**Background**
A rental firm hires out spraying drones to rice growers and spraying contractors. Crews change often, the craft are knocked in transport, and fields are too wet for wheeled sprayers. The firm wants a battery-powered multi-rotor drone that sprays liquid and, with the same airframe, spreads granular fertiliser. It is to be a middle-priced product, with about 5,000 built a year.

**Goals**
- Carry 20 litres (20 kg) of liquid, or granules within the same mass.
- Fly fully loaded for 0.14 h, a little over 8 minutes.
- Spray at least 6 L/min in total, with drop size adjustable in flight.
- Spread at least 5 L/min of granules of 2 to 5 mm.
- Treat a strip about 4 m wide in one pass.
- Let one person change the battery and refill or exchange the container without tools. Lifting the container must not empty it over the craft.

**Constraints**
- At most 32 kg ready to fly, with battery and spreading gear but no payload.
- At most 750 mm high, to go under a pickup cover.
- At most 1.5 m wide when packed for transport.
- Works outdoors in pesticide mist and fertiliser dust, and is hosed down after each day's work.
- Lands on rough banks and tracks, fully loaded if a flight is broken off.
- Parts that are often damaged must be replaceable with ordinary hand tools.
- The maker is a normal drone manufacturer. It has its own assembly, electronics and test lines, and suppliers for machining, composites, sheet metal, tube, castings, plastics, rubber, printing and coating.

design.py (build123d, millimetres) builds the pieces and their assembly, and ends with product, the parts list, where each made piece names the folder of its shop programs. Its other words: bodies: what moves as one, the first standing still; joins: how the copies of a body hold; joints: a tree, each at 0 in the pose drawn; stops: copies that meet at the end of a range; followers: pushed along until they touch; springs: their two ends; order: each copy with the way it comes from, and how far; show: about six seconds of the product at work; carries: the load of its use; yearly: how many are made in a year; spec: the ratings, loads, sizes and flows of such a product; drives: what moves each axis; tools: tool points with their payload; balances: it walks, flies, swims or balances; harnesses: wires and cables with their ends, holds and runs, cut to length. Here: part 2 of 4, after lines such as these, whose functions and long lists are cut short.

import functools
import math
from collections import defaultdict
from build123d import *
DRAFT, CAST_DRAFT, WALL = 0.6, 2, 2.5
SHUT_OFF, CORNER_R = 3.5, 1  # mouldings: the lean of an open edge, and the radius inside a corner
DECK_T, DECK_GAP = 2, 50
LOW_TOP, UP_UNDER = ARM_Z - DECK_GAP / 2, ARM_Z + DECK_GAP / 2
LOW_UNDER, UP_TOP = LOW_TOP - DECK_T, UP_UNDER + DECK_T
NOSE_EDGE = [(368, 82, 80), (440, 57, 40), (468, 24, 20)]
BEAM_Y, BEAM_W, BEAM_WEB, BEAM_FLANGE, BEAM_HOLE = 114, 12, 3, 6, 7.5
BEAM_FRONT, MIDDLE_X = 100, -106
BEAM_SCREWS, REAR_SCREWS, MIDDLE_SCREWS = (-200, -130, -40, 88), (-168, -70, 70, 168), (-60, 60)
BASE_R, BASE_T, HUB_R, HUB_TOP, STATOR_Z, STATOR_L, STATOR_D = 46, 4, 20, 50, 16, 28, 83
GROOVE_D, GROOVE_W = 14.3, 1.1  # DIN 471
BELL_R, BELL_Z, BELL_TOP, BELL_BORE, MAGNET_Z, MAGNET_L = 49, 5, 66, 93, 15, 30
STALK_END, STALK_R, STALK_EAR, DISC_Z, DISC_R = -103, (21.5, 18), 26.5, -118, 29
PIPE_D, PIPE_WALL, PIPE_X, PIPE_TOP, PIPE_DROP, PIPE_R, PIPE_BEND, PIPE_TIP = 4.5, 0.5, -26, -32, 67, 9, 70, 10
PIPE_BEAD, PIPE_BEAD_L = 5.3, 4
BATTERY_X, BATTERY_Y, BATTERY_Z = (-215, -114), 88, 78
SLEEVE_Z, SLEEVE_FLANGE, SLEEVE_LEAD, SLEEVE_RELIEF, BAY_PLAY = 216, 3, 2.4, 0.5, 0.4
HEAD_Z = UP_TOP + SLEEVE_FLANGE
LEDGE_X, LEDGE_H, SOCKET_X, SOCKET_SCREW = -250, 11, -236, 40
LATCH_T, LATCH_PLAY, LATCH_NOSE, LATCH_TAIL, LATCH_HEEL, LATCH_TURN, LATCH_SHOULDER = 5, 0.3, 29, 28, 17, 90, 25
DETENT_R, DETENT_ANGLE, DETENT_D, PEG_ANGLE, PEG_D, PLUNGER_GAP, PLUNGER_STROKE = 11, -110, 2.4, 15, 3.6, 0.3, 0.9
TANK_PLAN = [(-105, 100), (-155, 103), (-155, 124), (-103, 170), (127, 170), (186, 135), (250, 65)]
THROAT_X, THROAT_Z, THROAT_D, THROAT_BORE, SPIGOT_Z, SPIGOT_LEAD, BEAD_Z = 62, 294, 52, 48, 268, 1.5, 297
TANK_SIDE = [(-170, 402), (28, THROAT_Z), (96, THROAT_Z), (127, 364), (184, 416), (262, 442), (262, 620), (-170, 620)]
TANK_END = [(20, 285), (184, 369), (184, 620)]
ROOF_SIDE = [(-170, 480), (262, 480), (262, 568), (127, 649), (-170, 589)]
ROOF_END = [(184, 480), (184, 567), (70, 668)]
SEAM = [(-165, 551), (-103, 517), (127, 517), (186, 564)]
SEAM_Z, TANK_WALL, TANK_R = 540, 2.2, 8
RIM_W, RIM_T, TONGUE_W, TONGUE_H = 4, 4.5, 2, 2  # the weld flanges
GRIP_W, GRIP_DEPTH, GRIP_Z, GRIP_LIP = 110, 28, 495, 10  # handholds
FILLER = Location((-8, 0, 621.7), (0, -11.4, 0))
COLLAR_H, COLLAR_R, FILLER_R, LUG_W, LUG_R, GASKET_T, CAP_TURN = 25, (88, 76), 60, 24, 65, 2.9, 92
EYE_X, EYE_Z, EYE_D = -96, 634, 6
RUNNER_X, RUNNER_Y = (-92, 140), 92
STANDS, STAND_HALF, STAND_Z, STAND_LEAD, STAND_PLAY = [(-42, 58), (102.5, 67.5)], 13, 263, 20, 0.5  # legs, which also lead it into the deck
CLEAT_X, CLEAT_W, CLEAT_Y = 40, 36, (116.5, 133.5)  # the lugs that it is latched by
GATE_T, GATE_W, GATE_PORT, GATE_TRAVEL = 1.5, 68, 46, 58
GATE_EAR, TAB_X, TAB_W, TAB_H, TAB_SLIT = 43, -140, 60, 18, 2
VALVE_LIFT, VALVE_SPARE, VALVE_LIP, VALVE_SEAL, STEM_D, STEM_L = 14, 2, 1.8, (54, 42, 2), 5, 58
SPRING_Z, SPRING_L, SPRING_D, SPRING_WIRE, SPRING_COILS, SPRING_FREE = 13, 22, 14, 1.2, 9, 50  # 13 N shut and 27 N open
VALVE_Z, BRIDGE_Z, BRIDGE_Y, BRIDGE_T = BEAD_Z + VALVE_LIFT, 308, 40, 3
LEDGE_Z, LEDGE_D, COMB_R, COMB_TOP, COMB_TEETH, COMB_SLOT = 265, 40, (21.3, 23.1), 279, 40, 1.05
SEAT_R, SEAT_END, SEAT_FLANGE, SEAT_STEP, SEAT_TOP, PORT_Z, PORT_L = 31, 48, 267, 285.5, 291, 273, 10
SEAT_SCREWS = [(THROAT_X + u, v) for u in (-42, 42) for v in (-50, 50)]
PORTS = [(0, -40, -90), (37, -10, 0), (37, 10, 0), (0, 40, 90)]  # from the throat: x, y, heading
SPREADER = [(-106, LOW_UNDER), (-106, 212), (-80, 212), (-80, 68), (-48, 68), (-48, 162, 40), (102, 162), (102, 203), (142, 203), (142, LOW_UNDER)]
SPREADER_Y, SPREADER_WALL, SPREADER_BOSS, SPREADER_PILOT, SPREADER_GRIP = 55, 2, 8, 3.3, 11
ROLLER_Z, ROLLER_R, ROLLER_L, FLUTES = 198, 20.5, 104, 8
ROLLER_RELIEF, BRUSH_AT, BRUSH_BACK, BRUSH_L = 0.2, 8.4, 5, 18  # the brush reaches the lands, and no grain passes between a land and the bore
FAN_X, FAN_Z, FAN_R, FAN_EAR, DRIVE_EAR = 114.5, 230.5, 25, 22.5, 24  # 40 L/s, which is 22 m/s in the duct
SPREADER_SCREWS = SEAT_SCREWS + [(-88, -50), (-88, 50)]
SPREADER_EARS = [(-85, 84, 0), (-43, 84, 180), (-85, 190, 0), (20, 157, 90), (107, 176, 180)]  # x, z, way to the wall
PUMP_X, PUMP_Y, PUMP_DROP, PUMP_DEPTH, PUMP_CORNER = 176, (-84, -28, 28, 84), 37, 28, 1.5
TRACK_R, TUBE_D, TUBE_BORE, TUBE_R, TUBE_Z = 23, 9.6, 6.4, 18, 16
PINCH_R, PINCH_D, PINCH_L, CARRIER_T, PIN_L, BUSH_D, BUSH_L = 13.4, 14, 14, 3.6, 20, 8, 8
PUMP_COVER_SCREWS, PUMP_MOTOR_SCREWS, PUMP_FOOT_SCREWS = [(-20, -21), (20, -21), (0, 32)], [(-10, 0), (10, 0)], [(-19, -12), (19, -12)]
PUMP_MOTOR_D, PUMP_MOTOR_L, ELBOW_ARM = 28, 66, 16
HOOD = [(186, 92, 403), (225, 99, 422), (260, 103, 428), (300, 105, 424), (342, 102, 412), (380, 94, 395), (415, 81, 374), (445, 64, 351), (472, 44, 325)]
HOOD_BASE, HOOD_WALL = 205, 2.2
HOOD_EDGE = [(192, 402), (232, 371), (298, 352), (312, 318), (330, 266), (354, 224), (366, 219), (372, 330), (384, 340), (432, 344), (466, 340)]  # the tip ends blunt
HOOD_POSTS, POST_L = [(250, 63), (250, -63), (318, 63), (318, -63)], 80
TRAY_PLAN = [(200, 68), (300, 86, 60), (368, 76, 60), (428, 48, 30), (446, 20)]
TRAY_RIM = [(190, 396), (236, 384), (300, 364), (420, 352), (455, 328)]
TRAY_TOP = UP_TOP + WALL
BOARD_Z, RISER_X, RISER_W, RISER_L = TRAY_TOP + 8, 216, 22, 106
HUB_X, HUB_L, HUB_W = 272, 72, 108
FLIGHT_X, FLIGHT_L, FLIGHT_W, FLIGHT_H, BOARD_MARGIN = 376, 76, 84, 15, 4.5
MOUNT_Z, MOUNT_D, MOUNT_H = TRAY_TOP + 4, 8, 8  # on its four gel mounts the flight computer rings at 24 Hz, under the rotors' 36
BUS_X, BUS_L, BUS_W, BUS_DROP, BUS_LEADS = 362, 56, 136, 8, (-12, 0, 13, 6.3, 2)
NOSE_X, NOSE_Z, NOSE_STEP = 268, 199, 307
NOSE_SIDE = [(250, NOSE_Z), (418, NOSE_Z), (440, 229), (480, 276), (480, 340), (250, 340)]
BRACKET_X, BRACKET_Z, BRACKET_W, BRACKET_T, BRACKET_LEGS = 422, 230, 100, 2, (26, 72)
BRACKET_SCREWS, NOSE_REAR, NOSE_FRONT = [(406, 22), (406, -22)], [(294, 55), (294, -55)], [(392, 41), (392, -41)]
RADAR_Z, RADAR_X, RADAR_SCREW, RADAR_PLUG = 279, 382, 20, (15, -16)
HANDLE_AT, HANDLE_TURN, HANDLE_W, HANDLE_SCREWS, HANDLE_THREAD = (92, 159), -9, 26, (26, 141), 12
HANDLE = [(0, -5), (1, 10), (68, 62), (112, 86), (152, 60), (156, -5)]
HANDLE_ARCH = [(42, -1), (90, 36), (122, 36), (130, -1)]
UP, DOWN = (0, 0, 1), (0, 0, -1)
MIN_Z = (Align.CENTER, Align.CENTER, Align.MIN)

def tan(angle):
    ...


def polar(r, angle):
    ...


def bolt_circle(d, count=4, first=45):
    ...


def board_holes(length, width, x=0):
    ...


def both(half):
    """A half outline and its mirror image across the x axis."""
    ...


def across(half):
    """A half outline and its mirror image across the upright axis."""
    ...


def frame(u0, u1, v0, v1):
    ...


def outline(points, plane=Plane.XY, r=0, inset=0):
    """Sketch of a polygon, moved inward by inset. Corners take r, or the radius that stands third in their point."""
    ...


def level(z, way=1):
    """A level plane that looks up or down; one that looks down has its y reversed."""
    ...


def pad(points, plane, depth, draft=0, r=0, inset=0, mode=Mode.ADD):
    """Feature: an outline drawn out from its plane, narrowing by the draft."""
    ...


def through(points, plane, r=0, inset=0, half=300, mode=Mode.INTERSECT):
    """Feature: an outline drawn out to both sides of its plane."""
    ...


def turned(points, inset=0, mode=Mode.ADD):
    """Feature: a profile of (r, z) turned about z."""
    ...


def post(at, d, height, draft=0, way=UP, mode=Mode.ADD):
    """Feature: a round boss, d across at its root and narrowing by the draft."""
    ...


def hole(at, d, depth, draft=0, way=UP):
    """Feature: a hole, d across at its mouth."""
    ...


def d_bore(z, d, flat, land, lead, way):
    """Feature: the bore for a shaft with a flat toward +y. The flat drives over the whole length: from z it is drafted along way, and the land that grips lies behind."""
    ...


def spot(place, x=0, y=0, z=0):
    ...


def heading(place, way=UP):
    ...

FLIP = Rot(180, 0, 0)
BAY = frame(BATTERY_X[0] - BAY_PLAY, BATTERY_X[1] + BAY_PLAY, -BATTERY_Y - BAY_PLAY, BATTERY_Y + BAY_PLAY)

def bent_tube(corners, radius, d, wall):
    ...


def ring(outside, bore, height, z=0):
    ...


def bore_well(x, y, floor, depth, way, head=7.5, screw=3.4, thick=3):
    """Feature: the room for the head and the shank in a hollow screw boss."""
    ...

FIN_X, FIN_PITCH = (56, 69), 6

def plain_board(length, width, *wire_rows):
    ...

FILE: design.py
DISC_T, DISC_TEETH, DISC_VANES, DISC_HUB, DISC_SEAT = 1.6, 48, 12, 10, (-2, 2.8)


def make_atomiser_disc():
    with BuildPart() as disc:
        pad([polar(DISC_R - (1.4 if k % 3 == 2 else 0), (k // 3 + (0, 0.25, 0.625)[k % 3]) * 360 / DISC_TEETH - 45 / DISC_TEETH) for k in range(3 * DISC_TEETH)], Plane.XY, DISC_T)
        with BuildSketch(level(DISC_T)):
            with PolarLocations(18, DISC_VANES):
                Rectangle(16, 1)
        extrude(amount=1.2)
        post((0, 0, DISC_T), 8.4, DISC_HUB - DISC_T, 1)
        post((0, 0, 0), 8.4, -DISC_SEAT[0], 5, DOWN)
        d_bore(DISC_SEAT[1], 4, 1.6, DISC_SEAT[1] - DISC_SEAT[0], DISC_HUB, UP)
        hole((0, 0, DISC_SEAT[1]), 4.14, DISC_HUB, -DRAFT)
    return disc.part


def pipe_corners():
    knee = Vector(PIPE_X, 0, PIPE_TOP - PIPE_DROP - PIPE_R * tan(PIPE_BEND / 2))
    down, inward = polar(PIPE_TIP + PIPE_R * tan(PIPE_BEND / 2), PIPE_BEND)
    return [Vector(PIPE_X, 0, PIPE_TOP), knee, knee + Vector(inward, 0, -down)]


def pipe_blank():
    return bent_tube(pipe_corners(), PIPE_R, PIPE_D, PIPE_WALL)


def make_feed_pipe():
    """Once it is in the cover, its end is beaded to keep the hose on."""
    r, foot = PIPE_D / 2, PIPE_TOP - PIPE_BEAD_L
    outside = [(r, foot), (PIPE_BEAD / 2, foot + 1), (r, PIPE_TOP)]
    with BuildPart() as pipe:
        add(pipe_blank())
        split(bisect_by=level(foot), keep=Keep.BOTTOM)
        add(Pos(PIPE_X, 0, 0) * round_part(outside + [(u - PIPE_WALL * r / u, z) for u, z in reversed(outside)]))
    return pipe.part


# ---------------------------------------------------------------- Battery bay

def make_battery_sleeve():
    depth = HEAD_Z - SLEEVE_Z
    flare = depth * tan(DRAFT)
    with BuildPart() as sleeve:
        pad(frame(BATTERY_X[0] - 7, BATTERY_X[1] + 7, -BEAM_Y, BEAM_Y), level(HEAD_Z, -1), SLEEVE_FLANGE, 1, r=8)
        pad(BAY, level(UP_TOP), SLEEVE_RELIEF, 60, r=6, inset=-3 - CORNER_R - flare, mode=Mode.SUBTRACT)  # sinks the root's radius clear of the deck's edge
        pad(BAY, level(HEAD_Z, -1), depth, DRAFT, r=6, inset=-2 - flare)
        fillet(sleeve.edges(Select.NEW).group_by(Axis.Z)[0], CORNER_R)
        pad(BAY, level(HEAD_Z, -1), depth, DRAFT, r=6, inset=-flare, mode=Mode.SUBTRACT)
        pad(BAY, level(HEAD_Z, -1), SLEEVE_FLANGE, 42, r=6, inset=-flare - SLEEVE_LEAD, mode=Mode.SUBTRACT)
        for x in BEAM_SCREWS[:2]:
            for side in (-1, 1):
                hole((x, side * (BEAM_Y - BEAM_HOLE), UP_TOP), 4.8, SLEEVE_FLANGE)
    return sleeve.part


LATCH_H = SLEEVE_FLANGE + LEDGE_H + LATCH_PLAY + LATCH_T
LATCH_TOP = LATCH_SHOULDER - DECK_T - 0.7


def latch_moulding():
    under = LATCH_H - LATCH_T
    with BuildPart() as latch:
        pad(both([(-LATCH_TAIL, 5, 4), (0, 9, 20), (LATCH_NOSE, 6.5, 5)]), level(LATCH_H, -1), LATCH_T, 1)
        through(across([(3, under), (12, under + 3), (12, LATCH_H)]), Plane.YZ)  # ramps that draw the ledge down
        post((0, 0, LATCH_H), 12.5, LATCH_H, 1, DOWN)
        post((0, 0, LATCH_H), 12.5, LATCH_TOP - LATCH_H, 1)
        pad(frame(-LATCH_HEEL, -4, -1.6, 1.6), level(LATCH_H, -1), LATCH_H, 1)
        for angle, d in ((DETENT_ANGLE, 9.4), (PEG_ANGLE, 5.6)):
            post((*polar(DETENT_R, angle), LATCH_H), d, LATCH_H - PLUNGER_GAP, 1, DOWN)
            pad(frame(4, DETENT_R, -1.4, 1.4), Plane(Location((0, 0, LATCH_H), (0, 0, angle)) * FLIP), LATCH_H - PLUNGER_GAP, 1)
        post((*polar(DETENT_R, PEG_ANGLE), PLUNGER_GAP), PEG_D, DECK_T, way=DOWN)
        pad(frame(1.5 - LATCH_TAIL, -9, -1.5, 1.5), level(LATCH_H), 7, 2)
        hole((0, 0, 0), 5.6, LATCH_TOP, DRAFT)
        hole((*polar(DETENT_R, DETENT_ANGLE), 0), 4.1, LATCH_H, DRAFT)
    return latch.part


def make_battery_latch():
    """A turn button over the battery's ledge or a container's lug. A peg ends its quarter turn, and a sprung ball holds it at both ends."""
    with BuildPart() as latch:
        add(latch_moulding())
        hole((*polar(DETENT_R, DETENT_ANGLE), 0), 5, LATCH_H)
    return latch.part


# ---------------------------------------------------------------- Container

def under_seam(rise=0, reach=300):
    return [(-reach, 0), *[(x, z + rise) for x, z in [(-reach, SEAM[0][1]), *SEAM, (reach + 50, SEAM[-1][1])]], (reach + 50, 0)]


def seam_band(outside, inside, low, high, way=0):
    """A band round the container, between two insets of its plan and two heights from the seam; its outside is drafted along way."""
    with BuildPart() as band:
        pad(both(TANK_PLAN), level(SEAM_Z - 40 * (way or 1), way or 1), 80, DRAFT * abs(way), r=TANK_R, inset=outside - 40 * tan(DRAFT) * abs(way))
        through(both(TANK_PLAN), level(SEAM_Z), TANK_R, inside, mode=Mode.SUBTRACT)
        through(under_seam(high), Plane.XZ)
        through(under_seam(low), Plane.XZ, mode=Mode.SUBTRACT)
    return band.part


def seam_groove(play=0.05):
    return seam_band(-TONGUE_W - play, play, -TONGUE_H, 1)


@functools.cache
def tank_body(wall=0):
    with BuildPart() as body:
        pad(both(TANK_PLAN), level(SEAM_Z + 40, -1), 300, DRAFT, r=TANK_R, inset=wall - 40 * tan(DRAFT))
        through(TANK_SIDE, Plane.XZ, TANK_R, wall)
        through(across(TANK_END), Plane.YZ, TANK_R, wall)
        for x, _ in (TANK_PLAN[0], TANK_PLAN[-1]):
            pad(frame(x - GRIP_DEPTH, x + GRIP_DEPTH, -GRIP_W / 2, GRIP_W / 2), level(GRIP_Z + 1.5 * wall, -1), 160, -1, r=TANK_R, inset=-wall, mode=Mode.SUBTRACT)
    return body.part


def stand():
    """A leg of two crossed ribs, pointed at its foot."""
    half = STAND_HALF - (UP_TOP - STAND_Z - STAND_LEAD) * tan(DRAFT)
    with BuildPart() as leg:
        pad(frame(-STAND_HALF - 2, STAND_HALF + 2, -1.1, 1.1), level(STAND_Z), 84, -DRAFT)
        through(across([(4, STAND_Z), (half, STAND_Z + STAND_LEAD), (STAND_HALF + 40 * tan(DRAFT), UP_TOP + 40)]), Plane.XZ)
        add(leg.part.rotate(Axis.Z, 90))
    return leg.part


def cleat():
    """The left lug: a box over a bolt's head, hung on a back wall and two ribs."""
    (back, face), x0, x1, high = CLEAT_Y, CLEAT_X - CLEAT_W / 2, CLEAT_X + CLEAT_W / 2, SLEEVE_FLANGE + LEDGE_H
    with BuildPart() as lug:
        pad(frame(x0, x1, RUNNER_Y, face), level(UP_TOP), 30, -DRAFT)
        through([(back, UP_TOP + high + 0.1), (face + 3, UP_TOP + high - 0.15), (face + 3, UP_TOP + 31), (back, UP_TOP + 31)], Plane.YZ, mode=Mode.SUBTRACT)
        pad(frame(x0 + 3, x1 - 3, back, face - 1.8), level(UP_TOP), high - 3.5, 1, mode=Mode.SUBTRACT)
        pad(frame(x0 + 3, x1 - 3, RUNNER_Y - 3, back - 3), level(UP_TOP), 30, DRAFT, mode=Mode.SUBTRACT)
    return lug.part


def make_tank():
    r, bore, floor = THROAT_D / 2, THROAT_BORE / 2, THROAT_Z + TANK_WALL
    flare = (floor - SPIGOT_Z) * tan(DRAFT)
    with BuildPart() as tank:
        add(tank_body())
        add(seam_band(-RIM_W, 1, -RIM_T, 0, -1))
        for x in (TANK_PLAN[0][0] + 2.4, TANK_PLAN[-1][0] - 2.4):  # the fingers hook behind these lips
            pad(frame(x - 1.6, x + 1.6, -GRIP_W / 2 - 1, GRIP_W / 2 + 1), level(GRIP_Z, -1), GRIP_LIP, 1)
        add([cleat(), cleat().mirror(Plane.XZ)])
        with Locations(*both(STANDS)):
            add(stand())
        for side in (-1, 1):
            pad(frame(*RUNNER_X, side * RUNNER_Y - 1.1, side * RUNNER_Y + 1.1), level(UP_TOP), 68, -DRAFT)
        add(tank_body(TANK_WALL), mode=Mode.SUBTRACT)
        with Locations((THROAT_X, 0, 0)):  # the spigot, and the bead that the valve's seal sits on
            add(round_part([(0, SPIGOT_Z), (r - 0.9, SPIGOT_Z), (r, SPIGOT_Z + SPIGOT_LEAD), (r + flare, floor), (bore + flare + 1, BEAD_Z), (0, BEAD_Z)]))
        hole((THROAT_X, 0, SPIGOT_Z), THROAT_BORE, BEAD_Z - SPIGOT_Z, -DRAFT)
        for side in (-1, 1):
            with BuildPart():
                post((THROAT_X, side * BRIDGE_Y, THROAT_Z), 7.4, BRIDGE_Z - THROAT_Z, 1)
                add(tank_body(TANK_WALL / 2), mode=Mode.INTERSECT)
            hole((THROAT_X, side * BRIDGE_Y, BRIDGE_Z), 2.1, 8, way=DOWN)
        through(under_seam(), Plane.XZ)
        add(seam_groove(), mode=Mode.SUBTRACT)
    return tank.part


@functools.cache
def roof_body(wall=0):
    slope = math.degrees(math.atan((COLLAR_R[0] - COLLAR_R[1]) / COLLAR_H))
    with BuildPart() as body:
        pad(both(TANK_PLAN), level(SEAM_Z - 40), 170, DRAFT, r=TANK_R, inset=wall - 40 * tan(DRAFT))
        through(ROOF_SIDE, Plane.XZ, TANK_R, wall)
        through(across(ROOF_END), Plane.YZ, TANK_R, wall)
        post(spot(FILLER, z=-5), 2 * (COLLAR_R[0] + 5 * tan(slope) - 1.1 * wall), COLLAR_H + 5 - wall, slope, heading(FILLER))
    return body.part


def top_moulding():
    mouth = Plane(FILLER * Pos(0, 0, COLLAR_H + 0.5) * FLIP)
    with BuildPart() as eye:
        pad(frame(EYE_X - 10, EYE_X + 12, -1.5, 1.5), level(EYE_Z + 8, -1), 44, -DRAFT)
        through([(EYE_X - 7, EYE_Z - 36), (EYE_X - 6, EYE_Z + 6, 5), (EYE_X + 6, EYE_Z + 6, 5), (EYE_X + 6.5, EYE_Z - 6), (EYE_X + 11, EYE_Z - 8), (EYE_X + 11, EYE_Z - 36)], Plane.XZ)
    with BuildPart() as top:
        add(roof_body())
        add(eye.part)
        add(seam_band(-RIM_W, 1, 0, RIM_T, 1))
        add(roof_body(TANK_WALL), mode=Mode.SUBTRACT)
        through(under_seam(), Plane.XZ, mode=Mode.SUBTRACT)
        add(seam_groove(0))
        hole(mouth.origin, 2 * FILLER_R + 2.4, 4, 14, mouth.z_dir)
        pad(frame(-LUG_R - 1.4, LUG_R + 1.4, -LUG_W / 2 - 3, LUG_W / 2 + 3), mouth, 4, 14, r=2, mode=Mode.SUBTRACT)  # the cap's lugs pass here
        for turn, side in ((0, 1), (CAP_TURN, -1), (180, 1), (180 + CAP_TURN, -1)):  # stops for the lugs, locked and open
            stop = frame(*sorted((side * (LUG_W / 2 - 0.6), side * (LUG_W / 2 + 3.6))), -FILLER_R - 10, -FILLER_R)
            pad(stop, Plane(FILLER * Location((0, 0, COLLAR_H - TANK_WALL + 0.8), (0, 0, turn)) * FLIP), 4.6, 14)
    return top.part


def make_tank_top():
    with BuildPart() as top:
        add(top_moulding())
        hole((EYE_X, -5, EYE_Z), EYE_D, 10, way=(0, 1, 0))
    return top.part


CAP_R, CAP_H, CAP_FLOOR, VENT_X, LUG_RAMP, CAP_LAND, GASKET_SEAT = 74, 16, -8, 32, 11, 0.6, 68.3


def make_tank_cap():
    """A bayonet cap, drawn locked; z = 0 is the collar's face."""
    with BuildPart() as cap:
        pad(frame(-LUG_W / 2, LUG_W / 2, -LUG_R, LUG_R), level(-TANK_WALL, -1), 3, 2, r=2)
        through(across([(LUG_W, -8), (LUG_W, -TANK_WALL - (LUG_W - 4) * tan(LUG_RAMP)), (4, -TANK_WALL)]), Plane.XZ)  # ramps that draw the gasket down
        turned([(0, CAP_FLOOR), (FILLER_R - 0.4, CAP_FLOOR, 2), (FILLER_R, CAP_LAND), (GASKET_SEAT, CAP_LAND), (GASKET_SEAT, GASKET_T), (CAP_R, GASKET_T), (CAP_R - 0.3, CAP_H, 1), (0, CAP_H)])
        turned([(0, CAP_FLOOR + WALL), (FILLER_R - 0.4 - WALL, CAP_FLOOR + WALL, 1), (FILLER_R - WALL, GASKET_T + WALL, 2), (CAP_R - 2.6, GASKET_T + WALL, 1), (CAP_R - 2.3, CAP_H), (0, CAP_H)], mode=Mode.SUBTRACT)
        pad(frame(-1.5, 1.5, -FILLER_R + 1.5, FILLER_R - 1.5), level(CAP_FLOOR + 1), CAP_H - CAP_FLOOR - 1, 1)  # grip
        hole((VENT_X, 0, CAP_FLOOR), 6, WALL)
    return cap.part


GASKET_D, GASKET_FREE = (2 * CAP_R - 4, 2 * GASKET_SEAT - 1.2), 4


def make_cap_gasket():
    return ring(*GASKET_D, GASKET_FREE)


SEAT_PLAN = across(both([(27, -41, 6), (36, -56, 5), (SEAT_END, -56, 5)]))
GATE_TOP, GATE_GROOVE = LOW_TOP + GATE_T + 0.35, 2.55
GATE_TAIL, GATE_SHOULDER = MIDDLE_X + BEAM_W - THROAT_X, -SEAT_END - GATE_TRAVEL
SEAT_PORTS = PORTS + [(-PORTS[-1][1], 0, 180)]  # the last takes the level sensor
SEAT_CORES, SEAT_CORE_H = [polar(35.6, math.degrees(math.atan2(y, x)) + turn) for x, y, _ in SEAT_PORTS for turn in (-4, 4)], 5.4  # they thin the wall under each port


def seat_moulding():
    with BuildPart() as seat:
        pad(SEAT_PLAN, level(LOW_TOP), SEAT_FLANGE - LOW_TOP, 1)
        post((0, 0, SEAT_FLANGE), 2 * SEAT_R, SEAT_TOP - SEAT_FLANGE, 1)
        for x, y, angle in SEAT_PORTS:
            pad(frame(-PORT_L - 3, 0.06, -5.3, 5.3), Plane(Location((x, y, SEAT_FLANGE), (0, 0, angle))), PORT_Z + 5.5 - SEAT_FLANGE, DRAFT, r=1.5)
        for x, y in SEAT_SCREWS:  # ribs that keep the gate seal squeezed
            pad(frame(SEAT_R - 2, 59, -1.2, 1.2), Plane((0, 0, SEAT_FLANGE), (x - THROAT_X, y, 0), UP), 13, 1)
        for x, y in SEAT_CORES:
            hole((x, y, LOW_TOP), 3.8, SEAT_CORE_H, 1)
        hole((0, 0, SEAT_TOP), THROAT_D + 1, SEAT_TOP - LEDGE_Z, DRAFT, DOWN)
        hole((0, 0, LEDGE_Z), LEDGE_D, LEDGE_Z - LOW_TOP, DRAFT, DOWN)
        for x, y, _ in SEAT_PORTS:  # each port draws from under the spigot's end
            hole((*polar(23.6, math.degrees(math.atan2(y, x))), SEAT_TOP), 8.6, SEAT_TOP - SEAT_FLANGE, DRAFT, DOWN)
        hole((0, 0, SEAT_TOP), THROAT_D + 5, SEAT_TOP - SEAT_STEP, DRAFT, DOWN)
        hole((0, 0, SEAT_TOP), THROAT_D + 5 + DISH_T, DISH_T, 45, DOWN)  # leads the seal in, and clears the retainer's radius
        pad(frame(-60, 60, -GATE_W / 2 - 0.4, GATE_W / 2 + 0.4), level(LOW_TOP), GATE_TOP - LOW_TOP, mode=Mode.SUBTRACT)
        turned(frame(28, 32.2, LOW_TOP, LOW_TOP + GATE_T + GATE_GROOVE), mode=Mode.SUBTRACT)
        for x, y in SEAT_SCREWS:
            hole((x - THROAT_X, y, SEAT_FLANGE), 4.9, SEAT_FLANGE - LOW_TOP, 1, DOWN)
    return seat.part


def make_tank_seat():
    """Socket for the container's throat, manifold for the pumps and guide of the gate; its origin lies under the throat."""
    with BuildPart() as seat:
        add(seat_moulding())
        for x, y, angle in SEAT_PORTS:
            hole(Vector(x, y, PORT_Z) + Vector(*polar(1, angle)), 6, PORT_L + 5, way=(*polar(-1, angle), 0))
    return seat.part


DISH_R, DISH_H, DISH_T = (55, 60), 5, 1.5


def make_seal_retainer():
    """Keeps the throat seal in the seat and leads the spigot in. Its dish holds what drains from the spigot when the container is lifted."""
    bore, fit = THROAT_D / 2 + 0.6, THROAT_D / 2 + 2.45
    return round_part([(bore, -1.5), (fit, -1.5), (fit, 0, DISH_T / 2), (DISH_R[0] + 0.4, 0, 2 * DISH_T), (DISH_R[1], DISH_H - DISH_T), (DISH_R[1], DISH_H), (DISH_R[1] - 0.6, DISH_H), (DISH_R[0], DISH_T, DISH_T), (bore + 2, DISH_T), (bore, -0.5)])


def make_strainer():
    """Its comb keeps granules and dirt out of the pumps' ports, and its blade lifts the valve. It lifts out for rinsing."""
    inside, outside = COMB_R
    foot, tip = LEDGE_Z + 1.2, VALVE_Z - VALVE_LIP
    tooth = 2 * math.pi * inside / COMB_TEETH - COMB_SLOT
    with BuildPart() as strainer:
        pad(frame(-outside, outside, -1.6, 1.6), level(LEDGE_Z), tip - LEDGE_Z, DRAFT)
        through(across([(inside + 1, LEDGE_Z), (inside + 0.8, COMB_TOP - 1), (7, tip)]), Plane.XZ)
        turned(frame(LEDGE_D / 2, THROAT_D / 2, LEDGE_Z, foot))
        for k in range(COMB_TEETH):
            pad(frame(inside, outside, -tooth / 2, tooth / 2), Plane(Location((0, 0, foot), (0, 0, (k + 0.5) * 360 / COMB_TEETH))), COMB_TOP - foot, DRAFT)
    return strainer.part


STEM_SHOULDER = SPRING_Z + SPRING_L - VALVE_SPARE


def make_outlet_valve():
    """The strainer holds it open; when the container is lifted, its spring shuts it on the bead. z = 0 is its seal's face."""
    rim, groove, thick = VALVE_SEAL[0] / 2, VALVE_SEAL[1] / 2, VALVE_SEAL[2]
    return round_part([(0, STEM_SHOULDER - 3), (3.1, STEM_SHOULDER - 3), (3.5, -VALVE_LIP), (5.4, -VALVE_LIP), (5.6, SPRING_Z - 2.2), (7.2, SPRING_Z - 2.2), (groove - 2.2, 5), (groove - 2, -VALVE_LIP), (groove + 1, -VALVE_LIP),
                       (groove + 2.2, -0.6), (groove + 2.2, 0), (groove, 0), (groove, thick), (rim, thick), (rim, thick + 1.6), (SPRING_D / 2 + 0.6, SPRING_Z), (5.6, SPRING_Z), (5.3, STEM_SHOULDER),
                       (STEM_D / 2, STEM_SHOULDER), (STEM_D / 2 - 0.3, STEM_L, 1), (0, STEM_L)])


BRIDGE_H = VALVE_Z + SPRING_Z + SPRING_L - BRIDGE_Z
BRIDGE_ARCH = across([(31.4, 0), (30.5, 15), (9, BRIDGE_H)])


def make_valve_bridge():
    """Guides the valve's stem, seats its spring and keeps both in the throat."""
    with BuildPart() as bridge:
        pad(both([(9, 10), (5, BRIDGE_Y + 5, 4), (-5, BRIDGE_Y + 5, 4), (-9, 10)]), Plane.XY, BRIDGE_H + 10, DRAFT)
        through(across([(BRIDGE_Y + 6, 0), (BRIDGE_Y + 6, BRIDGE_T), (34.2, BRIDGE_T, 1), (33.6, 16.3), (10.3, BRIDGE_H + BRIDGE_T)]), Plane.YZ)
        through(BRIDGE_ARCH, Plane.YZ, mode=Mode.SUBTRACT)
        post((0, 0, BRIDGE_H + 1), 10, 7, 1)
        hole((0, 0, BRIDGE_H), STEM_D + 0.3, 8, -DRAFT)
        for side in (-1, 1):
            hole((0, side * BRIDGE_Y, 0), 3.3, BRIDGE_T)
    return bridge.part


def gate_plan(tab_end):
    """The flat outline, with the tongue between its slits reaching to tab_end."""
    root = TAB_X + 2 * GATE_T + TAB_SLIT
    return outline(both([(tab_end, TAB_W / 2), (root, TAB_W / 2), (root, TAB_W / 2 + TAB_SLIT), (GATE_TAIL, TAB_W / 2 + TAB_SLIT, 2), (GATE_TAIL, GATE_EAR, 2), (GATE_SHOULDER, GATE_EAR, 2),
                         (GATE_SHOULDER, GATE_W / 2), (GATE_W / 2, GATE_W / 2, GATE_W / 2 - 1)]))


def make_gate():
    """Shut for liquid; with the container out, its tab is pushed forward, and the port lets granules through."""
    t = GATE_T
    with BuildPart() as gate:
        extrude(gate_plan(TAB_X + 2 * t), amount=t)
        through([(TAB_X + 3 * t, 0), (TAB_X, 0, 2 * t), (TAB_X, TAB_H), (TAB_X + t, TAB_H), (TAB_X + t, t, t), (TAB_X + 3 * t, t)], Plane.XZ, half=TAB_W / 2, mode=Mode.ADD)
        hole((-GATE_TRAVEL, 0, 0), GATE_PORT, t)
    return gate.part


# ---------------------------------------------------------------- Spreader

CHUTE = [(25, LOW_UNDER + 6), (25, 238), (13, 214), (13, 169)]
DUCT_TOP = 181.2
DUCT_ROOF = [(46, DUCT_TOP + 1.8), (-46, DUCT_TOP + 1.8, 50), (-79.3, 153), (-79.3, 150.6), (-45.3, DUCT_TOP, 48.2), (46, DUCT_TOP)]
OUTLET, MOUTH_Z = frame(-77.5, -50.5, 60, 80), 68.4
UNDER_MOUTH = [(0, MOUTH_Z), (-SPREADER_Y - 5, MOUTH_Z + (SPREADER_Y + 5) * tan(SHUT_OFF)), (-SPREADER_Y - 5, 0), (0, 0)]  # the mouth rises toward the sides
VANES, VANE_X, VANE_Z, VANE_H, VANE_L, VANE_BACK, VANE_TAB = [(5, 12), (15, 25), (26, 38)], -76.7, 80.5, 16, 23.5, 2, 10  # each vane: its top's y and its lean
AXLE_BEARING_Y, AXLE_BEARING_D, AXLE_BEARING_W = SPREADER_Y - SPREADER_WALL, 19, 6  # bearing 626
CHUTE_SLOPE = math.degrees(math.atan2(CHUTE[1][1] - CHUTE[2][1], CHUTE[1][0] - CHUTE[2][0]))
BRUSH = Plane.XZ.location * Location((THROAT_X - CHUTE[1][0], CHUTE[1][1]), -CHUTE_SLOPE) * Pos(BRUSH_AT, BRUSH_BACK / 2 + 0.8)


def side_plane(y):
    """Looks toward -y, with x to the right and z up."""
    return Plane.XZ.offset(-y)


@functools.cache
def spreader_body(wall=0):
    """The right half's skin, flat on top; with a wall, the room inside it."""
    with BuildPart() as body:
        pad([(x, z + (0 if wall or z < LOW_UNDER else 6), *r) for x, z, *r in SPREADER], Plane.XZ, SPREADER_Y - wall, DRAFT, r=4, inset=wall)
        if not wall:
            split(bisect_by=level(LOW_UNDER), keep=Keep.BOTTOM)
    return body.part


def inner_rib(points, depth=SPREADER_Y - 1):
    """A wall that rises from the right half's side to the parting, where it has these sizes."""
    with BuildPart() as rib:
        pad(points, side_plane(depth), depth, DRAFT, inset=-depth * tan(DRAFT))
    return rib.part.mirror(Plane.XZ)


@functools.cache
def spreader_half():
    """What both halves share, drawn as the right one."""
    out, depth = (0, -1, 0), SPREADER_Y - SPREADER_WALL
    chute = [(THROAT_X + u, z) for u, z in across(CHUTE)]
    with BuildPart() as half:
        add(spreader_body())
        add(spreader_body(SPREADER_WALL), mode=Mode.SUBTRACT)
        with BuildPart():
            add(inner_rib([(THROAT_X + u, z) for u, z in across([(26.8, LOW_UNDER + 2), (26.8, 237.5), (14.5, 213)])]))
            add(inner_rib(DUCT_ROOF))
            post((THROAT_X - ROLLER_RELIEF, 0, ROLLER_Z), 2 * (ROLLER_R + ROLLER_RELIEF) + 5.8, SPREADER_Y - 1, -DRAFT, out)
            for x, y in SPREADER_SCREWS:
                if y < 0:
                    pad(frame(x - 4.2, x + 4.2, -LOW_UNDER - 1, SPREADER_GRIP - LOW_UNDER), Plane((0, 1 - SPREADER_Y, 0), (1, 0, 0), (0, 1, 0)), SPREADER_Y + y + 3.2, 1)
            add(spreader_body(), mode=Mode.INTERSECT)
        hole((THROAT_X - ROLLER_RELIEF, 0, ROLLER_Z), 2 * (ROLLER_R + ROLLER_RELIEF) + 2.2, depth, DRAFT, out)
        pad(frame(THROAT_X - 2 * ROLLER_R, THROAT_X, CHUTE[-1][1], DUCT_TOP), Plane.XZ, depth, DRAFT, mode=Mode.SUBTRACT)
        pad(chute, Plane.XZ, depth, DRAFT, mode=Mode.SUBTRACT)
        pad(OUTLET, Plane.XZ, depth - 1, DRAFT, mode=Mode.SUBTRACT)
        through(UNDER_MOUTH, Plane.YZ, mode=Mode.SUBTRACT)
        pad(frame(VANE_X, VANE_X + VANE_BACK, VANE_Z - VANE_TAB / 2, VANE_Z + VANE_TAB / 2), side_plane(-depth), SPREADER_WALL, inset=-0.15, mode=Mode.SUBTRACT)
        pad(frame(0, BRUSH_BACK, -BRUSH_BACK / 2, BRUSH_BACK / 2), Plane(BRUSH).offset(depth), SPREADER_WALL, inset=-0.1, mode=Mode.SUBTRACT)
        for x, y in SPREADER_SCREWS:
            hole((x, y, LOW_UNDER), SPREADER_PILOT, SPREADER_GRIP + 0.2, way=DOWN)
        for x, z, way in SPREADER_EARS:
            pad(both([(-5, 5, 4.5), (6, 5)]), Plane(Plane.XZ.location * Location((x, z), way)), 3, 1)
    return half.part


def make_spreader_right():
    with BuildPart() as half:
        add(spreader_half())
        post((THROAT_X, -SPREADER_Y, ROLLER_Z), 24, AXLE_BEARING_W + 1, 1, (0, -1, 0))
        for d, depth in ((AXLE_BEARING_D - 0.08, AXLE_BEARING_W), (15, AXLE_BEARING_W + 1), (5, AXLE_BEARING_W + 3)):  # the roller shuts bearing and axle in
            hole((THROAT_X, -AXLE_BEARING_Y, ROLLER_Z), d, depth, way=(0, -1, 0))
        hole((THROAT_X, -AXLE_BEARING_Y, ROLLER_Z), AXLE_BEARING_D + 0.8, 1, 30, (0, -1, 0))  # lead-in for the bearing
        for x, z, _ in SPREADER_EARS:
            hole((x, 0, z), 3.4, 3, way=(0, -1, 0))
    return half.part


DRIVE_SCREWS = [(THROAT_X, ROLLER_Z + u * DRIVE_EAR) for u in (-1, 1)]
FAN_SCREWS = [(FAN_X + u * FAN_EAR, FAN_Z + u * FAN_EAR) for u in (-1, 1)]


def make_spreader_left():
    out, face = (0, 1, 0), SPREADER_Y + SPREADER_BOSS
    with BuildPart() as half:
        add(spreader_half().mirror(Plane.XZ))
        for x, z, bore in ((THROAT_X, ROLLER_Z, 16.2), (FAN_X, FAN_Z, 2 * FAN_R - 2)):
            post((x, SPREADER_Y, z), bore + 4.4, SPREADER_BOSS, 1, out)
            with BuildPart(mode=Mode.SUBTRACT):
                post((x, face, z), bore + 0.3, SPREADER_BOSS + 2.5, 1, (0, -1, 0))
                hole((SEAT_SCREWS[-1][0], SPREADER_Y, LOW_UNDER - 3), 22, 2.5, -1, (0, -1, 0))  # the window spares a screw's boss
        for x, z in DRIVE_SCREWS + FAN_SCREWS:
            post((x, SPREADER_Y, z), 7.6, SPREADER_BOSS, 1, out)
            hole((x, face, z), 2.3, SPREADER_BOSS, way=(0, -1, 0))
        for x, z, _ in SPREADER_EARS:
            post((x, 0, z), 6.6, 8, 1, out)
            hole((x, 0, z), 2.3, 8, way=out)
    return half.part


def make_outlet_vanes():
    """They fan the stream out sideways. The back lies on z = 0, and its tabs sit in the spreader's halves."""
    with BuildPart() as comb:
        pad(frame(-ROLLER_L / 2, ROLLER_L / 2, -VANE_H / 2, VANE_H / 2), Plane.XY, VANE_BACK, inset=-0.7)
        pad(frame(-SPREADER_Y, SPREADER_Y, -VANE_TAB / 2, VANE_TAB / 2), Plane.XY, VANE_BACK)
        for top, lean in VANES:
            end = top + VANE_H * tan(lean)
            for side in (-1, 1):
                pad([(side * top - 1.1, VANE_H / 2), (side * top + 1.1, VANE_H / 2), (side * end + 1.1, -VANE_H / 2), (side * end - 1.1, -VANE_H / 2)], level(VANE_BACK), VANE_L, DRAFT)
    return comb.part


def make_cut_off_brush():
    """It lies on the chute's rear wall and sweeps each flute level; the ends of its back sit in the spreader's halves."""
    with BuildPart() as brush:
        through(frame(0, BRUSH_BACK, -BRUSH_BACK / 2, BRUSH_BACK / 2), Plane.XY, half=SPREADER_Y, mode=Mode.ADD)
        through(frame(BRUSH_BACK, BRUSH_L, -1.2, 1.2), Plane.XY, half=SPREADER_Y - SPREADER_WALL - 0.2, mode=Mode.ADD)
    return brush.part


FLUTE_D, FLUTE_AT, SET_SCREW_Z = 12, 19, ROLLER_L / 2 - 8


def roller_section():
    with BuildSketch() as section:
        Circle(ROLLER_R)
        with PolarLocations(FLUTE_AT, FLUTES):
            Circle(FLUTE_D / 2, mode=Mode.SUBTRACT)
        fillet(section.vertices(), 0.6)
    return section.sketch


def make_granule_roller():
    with BuildPart() as roller:
        extrude(roller_section(), amount=ROLLER_L / 2, both=True)
        for side in (-1, 1):
            hole((0, 0, side * ROLLER_L / 2), 6, 24, way=(0, 0, -side))
        hole((0, 0, SET_SCREW_Z), 4, ROLLER_R, way=(0, 1, 0))
    return roller.part


# ---------------------------------------------------------------- Pumps

def pump_shape(r, top):
    return across([(r, -r, r - 0.5), (r, top, PUMP_CORNER + 0.5)])


def pump_room():
    with BuildPart() as room:
        pad([(x, -y, r) for x, y, r in pump_shape(TRACK_R + 0.1, PUMP_DROP - 3)], level(PUMP_DEPTH, -1), PUMP_DEPTH - 3, DRAFT)
        pad(frame(-3.3, 3.3, PUMP_COVER_SCREWS[2][1] - 3.3, PUMP_DROP), level(2), PUMP_DEPTH - 2, DRAFT, r=2, mode=Mode.SUBTRACT)  # the upper cover screw's pillar
        fillet(room.edges(Select.NEW).filter_by(lambda e: e.length > PUMP_DEPTH / 2), PUMP_CORNER + 0.2)
        fillet(room.faces().sort_by(Axis.Z)[0].edges(), PUMP_CORNER)
    return room.part

def make_pump_housing():
    with BuildPart() as housing:
        pad([(x, -y, r) for x, y, r in pump_shape(TRACK_R + 3, PUMP_DROP + 3)], level(PUMP_DEPTH, -1), PUMP_DEPTH, 1)
        pad(frame(-24.5, 24.5, -PUMP_DROP - 2, 3.12 - PUMP_DROP), level(0, -1), 19, DRAFT)  # foot
        split(bisect_by=side_plane(PUMP_DROP), keep=Keep.TOP)
        fillet(housing.edges().sort_by_distance((0, PUMP_DROP - 3, 0))[0], PUMP_CORNER)
        for x, y in PUMP_COVER_SCREWS[:2]:
            post((x, y, PUMP_DEPTH), 7.6, 10, 1, DOWN)
            fillet(housing.edges(Select.NEW).filter_by(lambda e: e.bounding_box().size.Z > 5), CORNER_R)
        add(pump_room(), mode=Mode.SUBTRACT)
        hole((*PUMP_COVER_SCREWS[2], -2), 3.5, PUMP_DEPTH - 11, DRAFT)
        for x, y in PUMP_COVER_SCREWS:
            hole((x, y, PUMP_DEPTH), 2.4, 10, DRAFT, DOWN)
        hole((0, 0, 0), 12.2, 3)
        for x, y in PUMP_MOTOR_SCREWS:
            hole((x, y, 0), 3.4, 3)
        add(elbow_slots(), mode=Mode.SUBTRACT)
        for x, z in PUMP_FOOT_SCREWS:
            hole((x, PUMP_DROP, z), 4.6, 4, way=(0, -1, 0))
    return housing.part


def elbow_slots():
    """The tube gets its elbows on the bench, and their necks are laid in these slots."""
    r = TUBE_BORE / 2 + 0.1
    with BuildPart() as slots:
        for side in (-1, 1):
            pad([(side * TUBE_R + u, *rest) for u, *rest in across([(r, TUBE_Z - r, r - 0.2), (r + 0.3, PUMP_DEPTH)])], side_plane(PUMP_DROP), 3.6)
    return slots.part


COVER_T = 2


def make_pump_cover():
    with BuildPart() as cover:
        pad(across([(TRACK_R + 3, -TRACK_R - 3, 6), (TRACK_R + 3, PUMP_DROP - 1, 2)]), Plane.XY, COVER_T, 2)
        for x in (-TUBE_R, TUBE_R):  # tongues that shut the elbows in
            pad(frame(x - 3.2, x + 3.2, 1.1 - PUMP_DROP, 3.1 - PUMP_DROP), level(0, -1), PUMP_DEPTH - TUBE_Z - TUBE_BORE / 2 - 0.1, 1)
        for x, y in PUMP_COVER_SCREWS:
            hole((x, y, 0), 3.3, COVER_T)
    return cover.part


def make_roller_carrier():
    """Two of these, hub to hub, hold a pump's three pins; z = 0 is where they meet."""
    inner = PINCH_L / 2 + 0.3
    with BuildPart() as carrier:
        post((0, 0, inner + CARRIER_T), 2 * PINCH_R + 10, CARRIER_T, 1, DOWN)
        post((0, 0, inner), 11.8, inner, 1, DOWN)
        d_bore(inner + 0.8, 5.96, 2.5, CARRIER_T, inner + 1, DOWN)
        for x, y in bolt_circle(2 * PINCH_R, 3, 90):
            hole((x, y, inner), 3.97, PIN_L / 2 - inner)
            hole((x, y, inner), 2, CARRIER_T)
    return carrier.part


def make_pump_roller():
    r, seat = PINCH_D / 2, BUSH_D / 2 - 0.03
    return round_part([(r, 0)] + both([(r - 0.08, PINCH_L / 2), (seat + 0.3, PINCH_L / 2), (seat, BUSH_L / 2 - 1)]))


# ---------------------------------------------------------------- Nose

# Half of the hood's section, as shares of its half width and its height
HOOD_SECTION = [(1, 0), (0.99, 0.25), (0.975, 0.5), (0.94, 0.7), (0.85, 0.85), (0.64, 0.945), (0.33, 0.988)]


@functools.cache
def hood_body(wall=0):
    sections = []
    for x, half, crown in HOOD:
        base, high = HOOD_BASE - wall, crown - HOOD_BASE - wall * (0.3 if x > 400 else 0.05)
        points = [Vector(x, u * (half - wall), base + v * high) for u, v in HOOD_SECTION + [(0, 1)] + across(HOOD_SECTION)[len(HOOD_SECTION):]]
        sections.append(Face(Wire([Edge.make_spline(points, parameters=list(range(len(points)))), Edge.make_line(points[-1], points[0])])))
    with BuildPart() as body:
        loft(sections)
    return body.part


HOOD_SIDE = [(HOOD_EDGE[0][0] - 5, 460), *HOOD_EDGE, (HOOD_EDGE[-1][0] + 10, 460)]
POST_TOP = TRAY_TOP + POST_L


def hood_room():
    """The room under the hood, less its four screw wells."""
    with BuildPart() as room:
        add(hood_body(HOOD_WALL))
        for x, y in HOOD_POSTS:
            hole((x, y, POST_TOP), 14, 40, -1)
            fillet(room.edges(Select.NEW), HOOD_WALL / 2)
    return room.part


def hood_well(x, y):
    bore_well(x, y, POST_TOP, 40, UP, head=10, screw=4.8, thick=WALL)


def make_hood():
    with BuildPart() as hood:
        add(hood_body())
        through(HOOD_SIDE, Plane.XZ)
        add(hood_room(), mode=Mode.SUBTRACT)
        for x, y in HOOD_POSTS:
            hood_well(x, y)
    return hood.part


def tray_body(wall=0):
    with BuildPart() as body:
        pad(both(TRAY_PLAN), level(UP_TOP + 90, -1), 90 - (WALL if wall else 0), DRAFT, r=10, inset=wall)
        fillet(body.faces().sort_by(Axis.Z)[0].edges(), CORNER_R + 2 - wall)
    return body.part


def under_rim(reach=0):
    return [(TRAY_RIM[0][0] - reach, 200), (TRAY_RIM[0][0] - reach, TRAY_RIM[0][1]), *TRAY_RIM[not reach:], *([(TRAY_RIM[-1][0] + reach, TRAY_RIM[-1][1])] if reach else []), (TRAY_RIM[-1][0] + reach, 200)]


def make_avionics_tray():
    with BuildPart() as tray:
        add(tray_body())
        add(tray_body(2), mode=Mode.SUBTRACT)
        through(under_rim(), Plane.XZ)
        for x, y in board_holes(FLIGHT_L, FLIGHT_W, FLIGHT_X):
            post((x, y, TRAY_TOP - 1), 8.4, MOUNT_Z - TRAY_TOP + 1, 1)
            fillet(tray.edges(Select.NEW), CORNER_R)
            hole((x, y, MOUNT_Z), 3.96, MOUNT_Z - TRAY_TOP + 0.8, way=DOWN)
        for x, y in board_holes(HUB_L, HUB_W, HUB_X):
            post((x, y, TRAY_TOP - 1), 6.8, BOARD_Z - TRAY_TOP + 1, 1)
            fillet(tray.edges(Select.NEW), CORNER_R)
            hole((x, y, BOARD_Z), 2.3, BOARD_Z - TRAY_TOP + 0.8, way=DOWN)
        pad(frame(RISER_X - RISER_W / 2, RISER_X + RISER_W / 2, -RISER_L / 2, RISER_L / 2), level(TRAY_TOP, -1), WALL, 3, r=8, mode=Mode.SUBTRACT)
        for x, y in HOOD_POSTS + BRACKET_SCREWS:
            hole((x, y, UP_TOP), 4.6, WALL)
    return tray.part


CASE_LEDGE, AERIAL_Y = 3.5, (-24, -12, 12, 24)


def flight_body(wall=0):
    """The case's corners are cut back to ledges for its screws."""
    x, y, step = FLIGHT_L / 2, FLIGHT_W / 2, 3 * BOARD_MARGIN
    with BuildPart() as body:
        pad(both([(-x, y - step), (step - x, y), (x - step, y), (x, y - step)]), Plane.XY, FLIGHT_H - wall, CAST_DRAFT, r=4, inset=wall)
    return body.part


def flight_mouth():
    """The opening for the sockets."""
    with BuildPart() as mouth:
        pad(frame(-FLIGHT_L / 2 - 5, 5 - FLIGHT_L / 2, -AERIAL_Y[-1] - 4.4, AERIAL_Y[-1] + 4.4), Plane.XY, FLIGHT_H - 3, SHUT_OFF)
    return mouth.part


def make_flight_case():
    with BuildPart() as case:
        add(flight_body())
        pad(frame(-FLIGHT_L / 2 - 0.5, FLIGHT_L / 2 + 0.5, -FLIGHT_W / 2 - 0.5, FLIGHT_W / 2 + 0.5), Plane.XY, CASE_LEDGE, CAST_DRAFT, r=3)
        add(flight_body(1.8), mode=Mode.SUBTRACT)
        for k in range(-4, 5):
            pad(frame(5 - FLIGHT_L / 2, FLIGHT_L / 2 - 5, k * FIN_PITCH - 1, k * FIN_PITCH + 1), level(FLIGHT_H), 4, 3)
        add(flight_mouth(), mode=Mode.SUBTRACT)
        for x, y in board_holes(FLIGHT_L, FLIGHT_W):
            hole((x, y, 0), 3.8, CASE_LEDGE, 3)
    return case.part


def make_hub_board():
    return plain_board(HUB_L, HUB_W)


def make_flight_board():
    return plain_board(FLIGHT_L, FLIGHT_W)


def make_bus_board():
    return plain_board(BUS_L, BUS_W, BUS_LEADS)


@functools.cache
def nose_body(wall=0):
    with BuildPart() as body:
        pad(both([(NOSE_X, 94, 16)] + NOSE_EDGE), level(UP_UNDER, -1), UP_UNDER - NOSE_Z + 5, 3, inset=wall)
        through(NOSE_SIDE, Plane.XZ, 12, wall)
        fillet(body.edges(Select.NEW), CORNER_R + 2 - wall)
    return body.part


NOSE_WELLS = [(x, y, LOW_UNDER) for x, y in NOSE_REAR] + [(x, y, BRACKET_Z) for x, y in NOSE_FRONT]
NOSE_NOTCH = [(200, LOW_UNDER), (NOSE_STEP, LOW_UNDER), (NOSE_STEP + 4, UP_UNDER + 1), (200, UP_UNDER + 1)]


def make_nose_shell():
    """The radars look through it."""
    with BuildPart() as nose:
        add(nose_body())
        add(nose_body(2), mode=Mode.SUBTRACT)
        through(NOSE_NOTCH, Plane.XZ, mode=Mode.SUBTRACT)
        for x, y, z in NOSE_WELLS:
            post((x, y, z), 13, z - NOSE_Z - 1, -1, DOWN)
            fillet(nose.edges(Select.NEW), CORNER_R)
            bore_well(x, y, z, 70, DOWN, head=9, screw=4.8)
        for k in range(-3, 4):
            pad(frame(312, 340, k * 9 - 1.6, k * 9 + 1.6), level(NOSE_Z - 1), 4, 2, r=1.2, mode=Mode.SUBTRACT)  # vents and drains
    return nose.part


def make_radar_bracket():
    t, x = BRACKET_T, BRACKET_X
    with BuildPart() as bracket:
        through([(x - BRACKET_LEGS[0], UP_UNDER), (x, UP_UNDER, 2 * t), (x, BRACKET_Z, 2 * t), (x - BRACKET_LEGS[1], BRACKET_Z), (x - BRACKET_LEGS[1], BRACKET_Z + t), (x - t, BRACKET_Z + t, t),
                 (x - t, UP_UNDER - t, t), (x - BRACKET_LEGS[0], UP_UNDER - t)], Plane.XZ, half=BRACKET_W / 2, mode=Mode.ADD)
        for u, y in BRACKET_SCREWS:
            hole((u, y, UP_UNDER), 5.4, t, way=DOWN)
        for u, y in NOSE_FRONT:
            hole((u, y, BRACKET_Z), 5.4, t)
        for side in (-1, 1):
            hole((RADAR_X, side * RADAR_SCREW, BRACKET_Z), 4.5, t)
            hole((x, side * RADAR_SCREW, RADAR_Z), 4.5, t, way=(-1, 0, 0))
        hole((x, RADAR_PLUG[1], RADAR_Z - RADAR_PLUG[0]), 12, t, way=(-1, 0, 0))
    return bracket.part


def handle_body(wall=0):
    with BuildPart() as body:
        through(HANDLE, Plane.XZ, 0, wall, half=HANDLE_W / 2, mode=Mode.ADD)
        through(across([(HANDLE_W / 2, -8), (HANDLE_W / 2 - 2, 100)]), Plane.YZ, 0, wall)
        fillet(body.edges().filter_by(lambda e: e.center().Z > 1), 5 - wall)
        split(bisect_by=Plane.XY, keep=Keep.TOP)
    return body.part


def handle_casting():
    with BuildPart() as handle:
        add(handle_body())
        add(handle_body(2), mode=Mode.SUBTRACT)
        with BuildPart():
            for u in HANDLE_SCREWS:
                post((u, 0, 0), 8, 80, -1)
            add(handle_body(1), mode=Mode.INTERSECT)
        through(HANDLE_ARCH, Plane.XZ, mode=Mode.SUBTRACT)
    return handle.part


def make_handle():
    with BuildPart() as handle:
        add(handle_casting())
        for u in HANDLE_SCREWS:
            hole((u, 0, 0), 4, HANDLE_THREAD)
            hole((u, 0, 0), 3.3, HANDLE_THREAD + 1.6)
    return handle.part


# ---------------------------------------------------------------- Bought parts

def hexagon(z, flats, height, mode=Mode.ADD):
    """Feature: a hexagon prism."""
    pad([polar(flats / math.sqrt(3), 60 * k) for k in range(6)], level(z), height, mode=mode)


def cap_screw(d, length):
    head, key = {3: (5.5, 2.5), 4: (7, 3), 5: (8.5, 4)}[d]
    with BuildPart() as screw:
        turned([(0, -length), (d / 2, -length), (d / 2, 0), (head / 2, 0), (head / 2, d), (0, d)])
        hexagon(0.45 * d, key, d, Mode.SUBTRACT)
    return screw.part


def button_screw(d, length):
    with BuildPart() as screw:
        turned([(0, -length), (d / 2, -length), (d / 2, 0), (0.95 * d, 0), (0.95 * d, 0.1 * d), (0.75 * d, 0.35 * d), (0.42 * d, 0.55 * d), (0, 0.55 * d)])
        hexagon(0.2 * d, 0.63 * d, d, Mode.SUBTRACT)
    return screw.part


def tapping_screw(d, length):
    with BuildPart() as screw:
        turned([(0, -length), (0.1 * d, -length), (d / 2, 0.8 * d - length), (d / 2, 0), (0.95 * d, 0), (0.95 * d, 0.48 * d), (0.62 * d, 0.83 * d), (0, 0.83 * d)])
        with BuildSketch(level(0.4 * d)):
            Rectangle(d, 0.22 * d)
            Rectangle(0.22 * d, d)
        extrude(amount=d, mode=Mode.SUBTRACT)
    return screw.part


def shoulder_screw(d, length, thread, thread_l, head, head_h):
    with BuildPart() as screw:
        turned([(0, -length - thread_l), (thread / 2, -length - thread_l), (thread / 2, -length), (d / 2, -length), (d / 2, 0), (head / 2, 0), (head / 2, head_h), (0, head_h)])
        hexagon(head_h / 2, d / 2, head_h, Mode.SUBTRACT)
    return screw.part


def nut(d, flats, height, collar=0):
    with BuildPart() as body:
        hexagon(0, flats, height)
        if collar:
            post((0, 0, height), 0.94 * flats, collar, 15)
        hole((0, 0, 0), d, height + collar)
    return body.part


def round_part(profile):
    with BuildPart() as body:
        turned(profile)
    return body.part


def o_ring(bore, cord):
    with BuildPart() as seal:
        Torus((bore + cord) / 2, cord / 2)
    return seal.part


def d_shaft(d, flat, z0, z1, flat_from):
    with BuildPart() as shaft:
        post((0, 0, z0), d, z1 - z0)
        pad(frame(-d, d, flat, d), level(flat_from), z1 - flat_from, mode=Mode.SUBTRACT)
    return shaft.part


SPINDLE_END, SPINDLE_THREAD = 19.3, 5.5


def make_atomiser_shaft():
    with BuildPart() as shaft:
        add(d_shaft(4, 1.6, -13.9, SPINDLE_END, STALK_END + WALL - DISC_Z - DISC_SEAT[1]))
        post((0, 0, SPINDLE_END), 3, SPINDLE_THREAD)
    return shaft.part


def make_circlip():
    with BuildPart() as clip:
        with BuildSketch():
            with Locations((0, 0.45)):
                Circle(8.9)
            with Locations((0, -7.8)):
                RectangleRounded(10, 5, 1)
            Circle(GROOVE_D / 2, mode=Mode.SUBTRACT)
            Rectangle(3.3, 12, align=(Align.CENTER, Align.MAX), mode=Mode.SUBTRACT)
            with Locations((-3.3, -8.4), (3.3, -8.4)):
                Circle(0.85, mode=Mode.SUBTRACT)
        extrude(amount=1)
    return clip.part


def make_stator():
    """24 wound teeth."""
    with BuildPart() as stator:
        add(ring(STATOR_D, 2 * HUB_R, STATOR_L, STATOR_Z))
        with BuildSketch(level(STATOR_Z)):
            with PolarLocations(STATOR_D / 2, 24):
                Rectangle(4, 2.2)
        extrude(amount=STATOR_L, mode=Mode.SUBTRACT)
        turned([(26, STATOR_Z - 5, 3), (39, STATOR_Z - 5, 3), (39, STATOR_Z + STATOR_L + 5, 3), (26, STATOR_Z + STATOR_L + 5, 3)])
    return stator.part


def make_magnet_ring():
    """28 magnets in a steel yoke."""
    with BuildPart() as rotor:
        add(ring(BELL_BORE - 0.08, STATOR_D + 1.2, MAGNET_L, MAGNET_Z))
        with BuildSketch(level(MAGNET_Z)):
            with PolarLocations(STATOR_D / 2 + 0.6, 28):
                Rectangle(5, 1.6)
        extrude(amount=MAGNET_L, mode=Mode.SUBTRACT)
    return rotor.part


def small_motor(d, length, pilot, pilot_h, shaft, screws=()):
    """Its face is z = 0, and its shaft points up."""
    with BuildPart() as case:
        turned([(0, -length), (d / 2, -length, 2), (d / 2, 0), (pilot / 2, 0), (pilot / 2, pilot_h), (0, pilot_h)])
        hole((0, 0, pilot_h), shaft + 0.06, pilot_h + 14, way=DOWN)
        for x, y in screws:
            hole((x, y, 0), 3, 7, way=DOWN)
    return case.part


def make_roller_motor():
    with BuildPart() as case:
        add(small_motor(32, 58, 16, 4, 6))
        pad(frame(-6, 6, -DRIVE_EAR - 5, DRIVE_EAR + 5), level(0, -1), WALL, r=5)
        hole((0, 0, 0), 6.06, WALL, way=DOWN)
        for side in (-1, 1):
            hole((0, side * DRIVE_EAR, 0), 3.4, WALL, way=DOWN)
    return case.part


FAN_L, FAN_HUB = 42, 13


def make_fan_duct():
    reach = FAN_EAR * math.sqrt(2) + 4
    with BuildPart() as duct:
        post((0, 0, 0), 2 * FAN_R + 3, FAN_L, way=DOWN)
        pad(frame(-reach, reach, -4, 4), Plane(FLIP * Rot(0, 0, -45)), WALL, r=3.5)
        hole((0, 0, 0), 2 * FAN_R, FAN_L, way=DOWN)
        post((0, 0, 0), 2 * FAN_HUB, 24, way=DOWN)
        with BuildSketch(level(-12)):
            with PolarLocations((FAN_R + FAN_HUB) / 2, 3):
                Rectangle(FAN_R - FAN_HUB + 1.5, 1.2)
        extrude(amount=10)
        hole((0, 0, -24), 3.06, 12)
        for side in (-1, 1):
            hole((side * FAN_EAR, side * FAN_EAR, 0), 3.4, WALL, way=DOWN)
    return duct.part


def make_fan_impeller():
    with BuildPart() as impeller:
        turned([(0, -12), (1.5, -12), (1.5, -25), (FAN_HUB, -25), (FAN_HUB, 2 - FAN_L, 5), (0, 2 - FAN_L)])
        for k in range(11):
            with Locations(Rot(0, 0, k * 360 / 11) * Pos((FAN_R + FAN_HUB) / 2 - 1, 0, -30) * Rot(40, 0, 0)):
                Box(FAN_R - FAN_HUB + 0.4, 9, 0.9)
    return impeller.part


def make_pump_tube():  # drawn round where the rollers pinch it shut
    top = PUMP_DROP - 3.3
    with BuildPart() as tube:
        with BuildLine() as path:
            Line((-TUBE_R, top), (-TUBE_R, 0))
            ThreePointArc((-TUBE_R, 0), (0, -TUBE_R), (TUBE_R, 0))
            Line((TUBE_R, 0), (TUBE_R, top))
        with BuildSketch(Plane((-TUBE_R, top, 0), z_dir=(0, -1, 0))):
            Circle(TUBE_D / 2)
            Circle(TUBE_BORE / 2, mode=Mode.SUBTRACT)
        sweep(path=path.wire())
    return tube.part


def make_hose_elbow():  # the small end's ridges are left off
    """Its origin is the corner; the hose goes on toward +x."""
    with BuildPart() as elbow:
        post((0, 0, 5), 11, PORT_Z + 5 - LOW_UNDER, way=DOWN)
        post((0, 0, 0), TUBE_BORE, 22, way=DOWN)
        post((0, 0, -22), TUBE_BORE + 0.8, 5, 8, DOWN)
        post((0, 0, 0), 4.5, ELBOW_ARM, way=(1, 0, 0))
        hole((0, 0, 2), 4.4, 29, way=DOWN)
        hole((0, 0, 0), 3.2, ELBOW_ARM, way=(1, 0, 0))
    return elbow.part


BARB_L, SENSOR_L = 12, 12
SENSOR_D, SENSOR_PORT_D, SENSOR_PORT_L = 10, 3, 2


def make_hose_barb():  # its ridges are left off
    with BuildPart() as barb:
        hexagon(0, 8, 3)
        post((0, 0, 0), 6, PORT_L, way=DOWN)
        post((0, 0, 0), 4.5, BARB_L)
        hole((0, 0, -PORT_L), 3.2, BARB_L + PORT_L)
    return barb.part


def make_level_sensor():
    """Feels the liquid's head through the open port in its end."""
    with BuildPart() as sensor:
        post((0, 0, 0), SENSOR_D, SENSOR_L)
        post((0, 0, 0), 6, PORT_L, way=DOWN)
        hole((0, 0, -PORT_L), SENSOR_PORT_D, SENSOR_PORT_L)
    return sensor.part


def make_hood_post():
    with BuildPart() as pillar:
        hexagon(0, 7, POST_L)
        post((0, 0, 0), 4, 8, way=DOWN)
        hole((0, 0, POST_L), 4, 10, way=DOWN)
    return pillar.part


CONTACTS, CONTACT_L, CONTACT_T, CONTACT_H, CONTACT_ROOT = both([(SOCKET_X, 14)]), 14, 3, 9, 20


def contact_slots(z, depth):
    """Feature: the room for the battery socket's two blades."""
    with BuildSketch(level(z)) as sketch:
        with Locations(*CONTACTS):
            Rectangle(CONTACT_L, CONTACT_T)
    extrude(sketch.sketch, amount=depth, mode=Mode.SUBTRACT)


def make_battery_contact():
    with BuildPart() as contact:
        with Locations((0, 0, -CONTACT_ROOT)):
            Box(CONTACT_L, CONTACT_T, CONTACT_ROOT + CONTACT_H, align=MIN_Z)
        chamfer(contact.edges().group_by(Axis.Z)[-1], 1)
    return contact.part
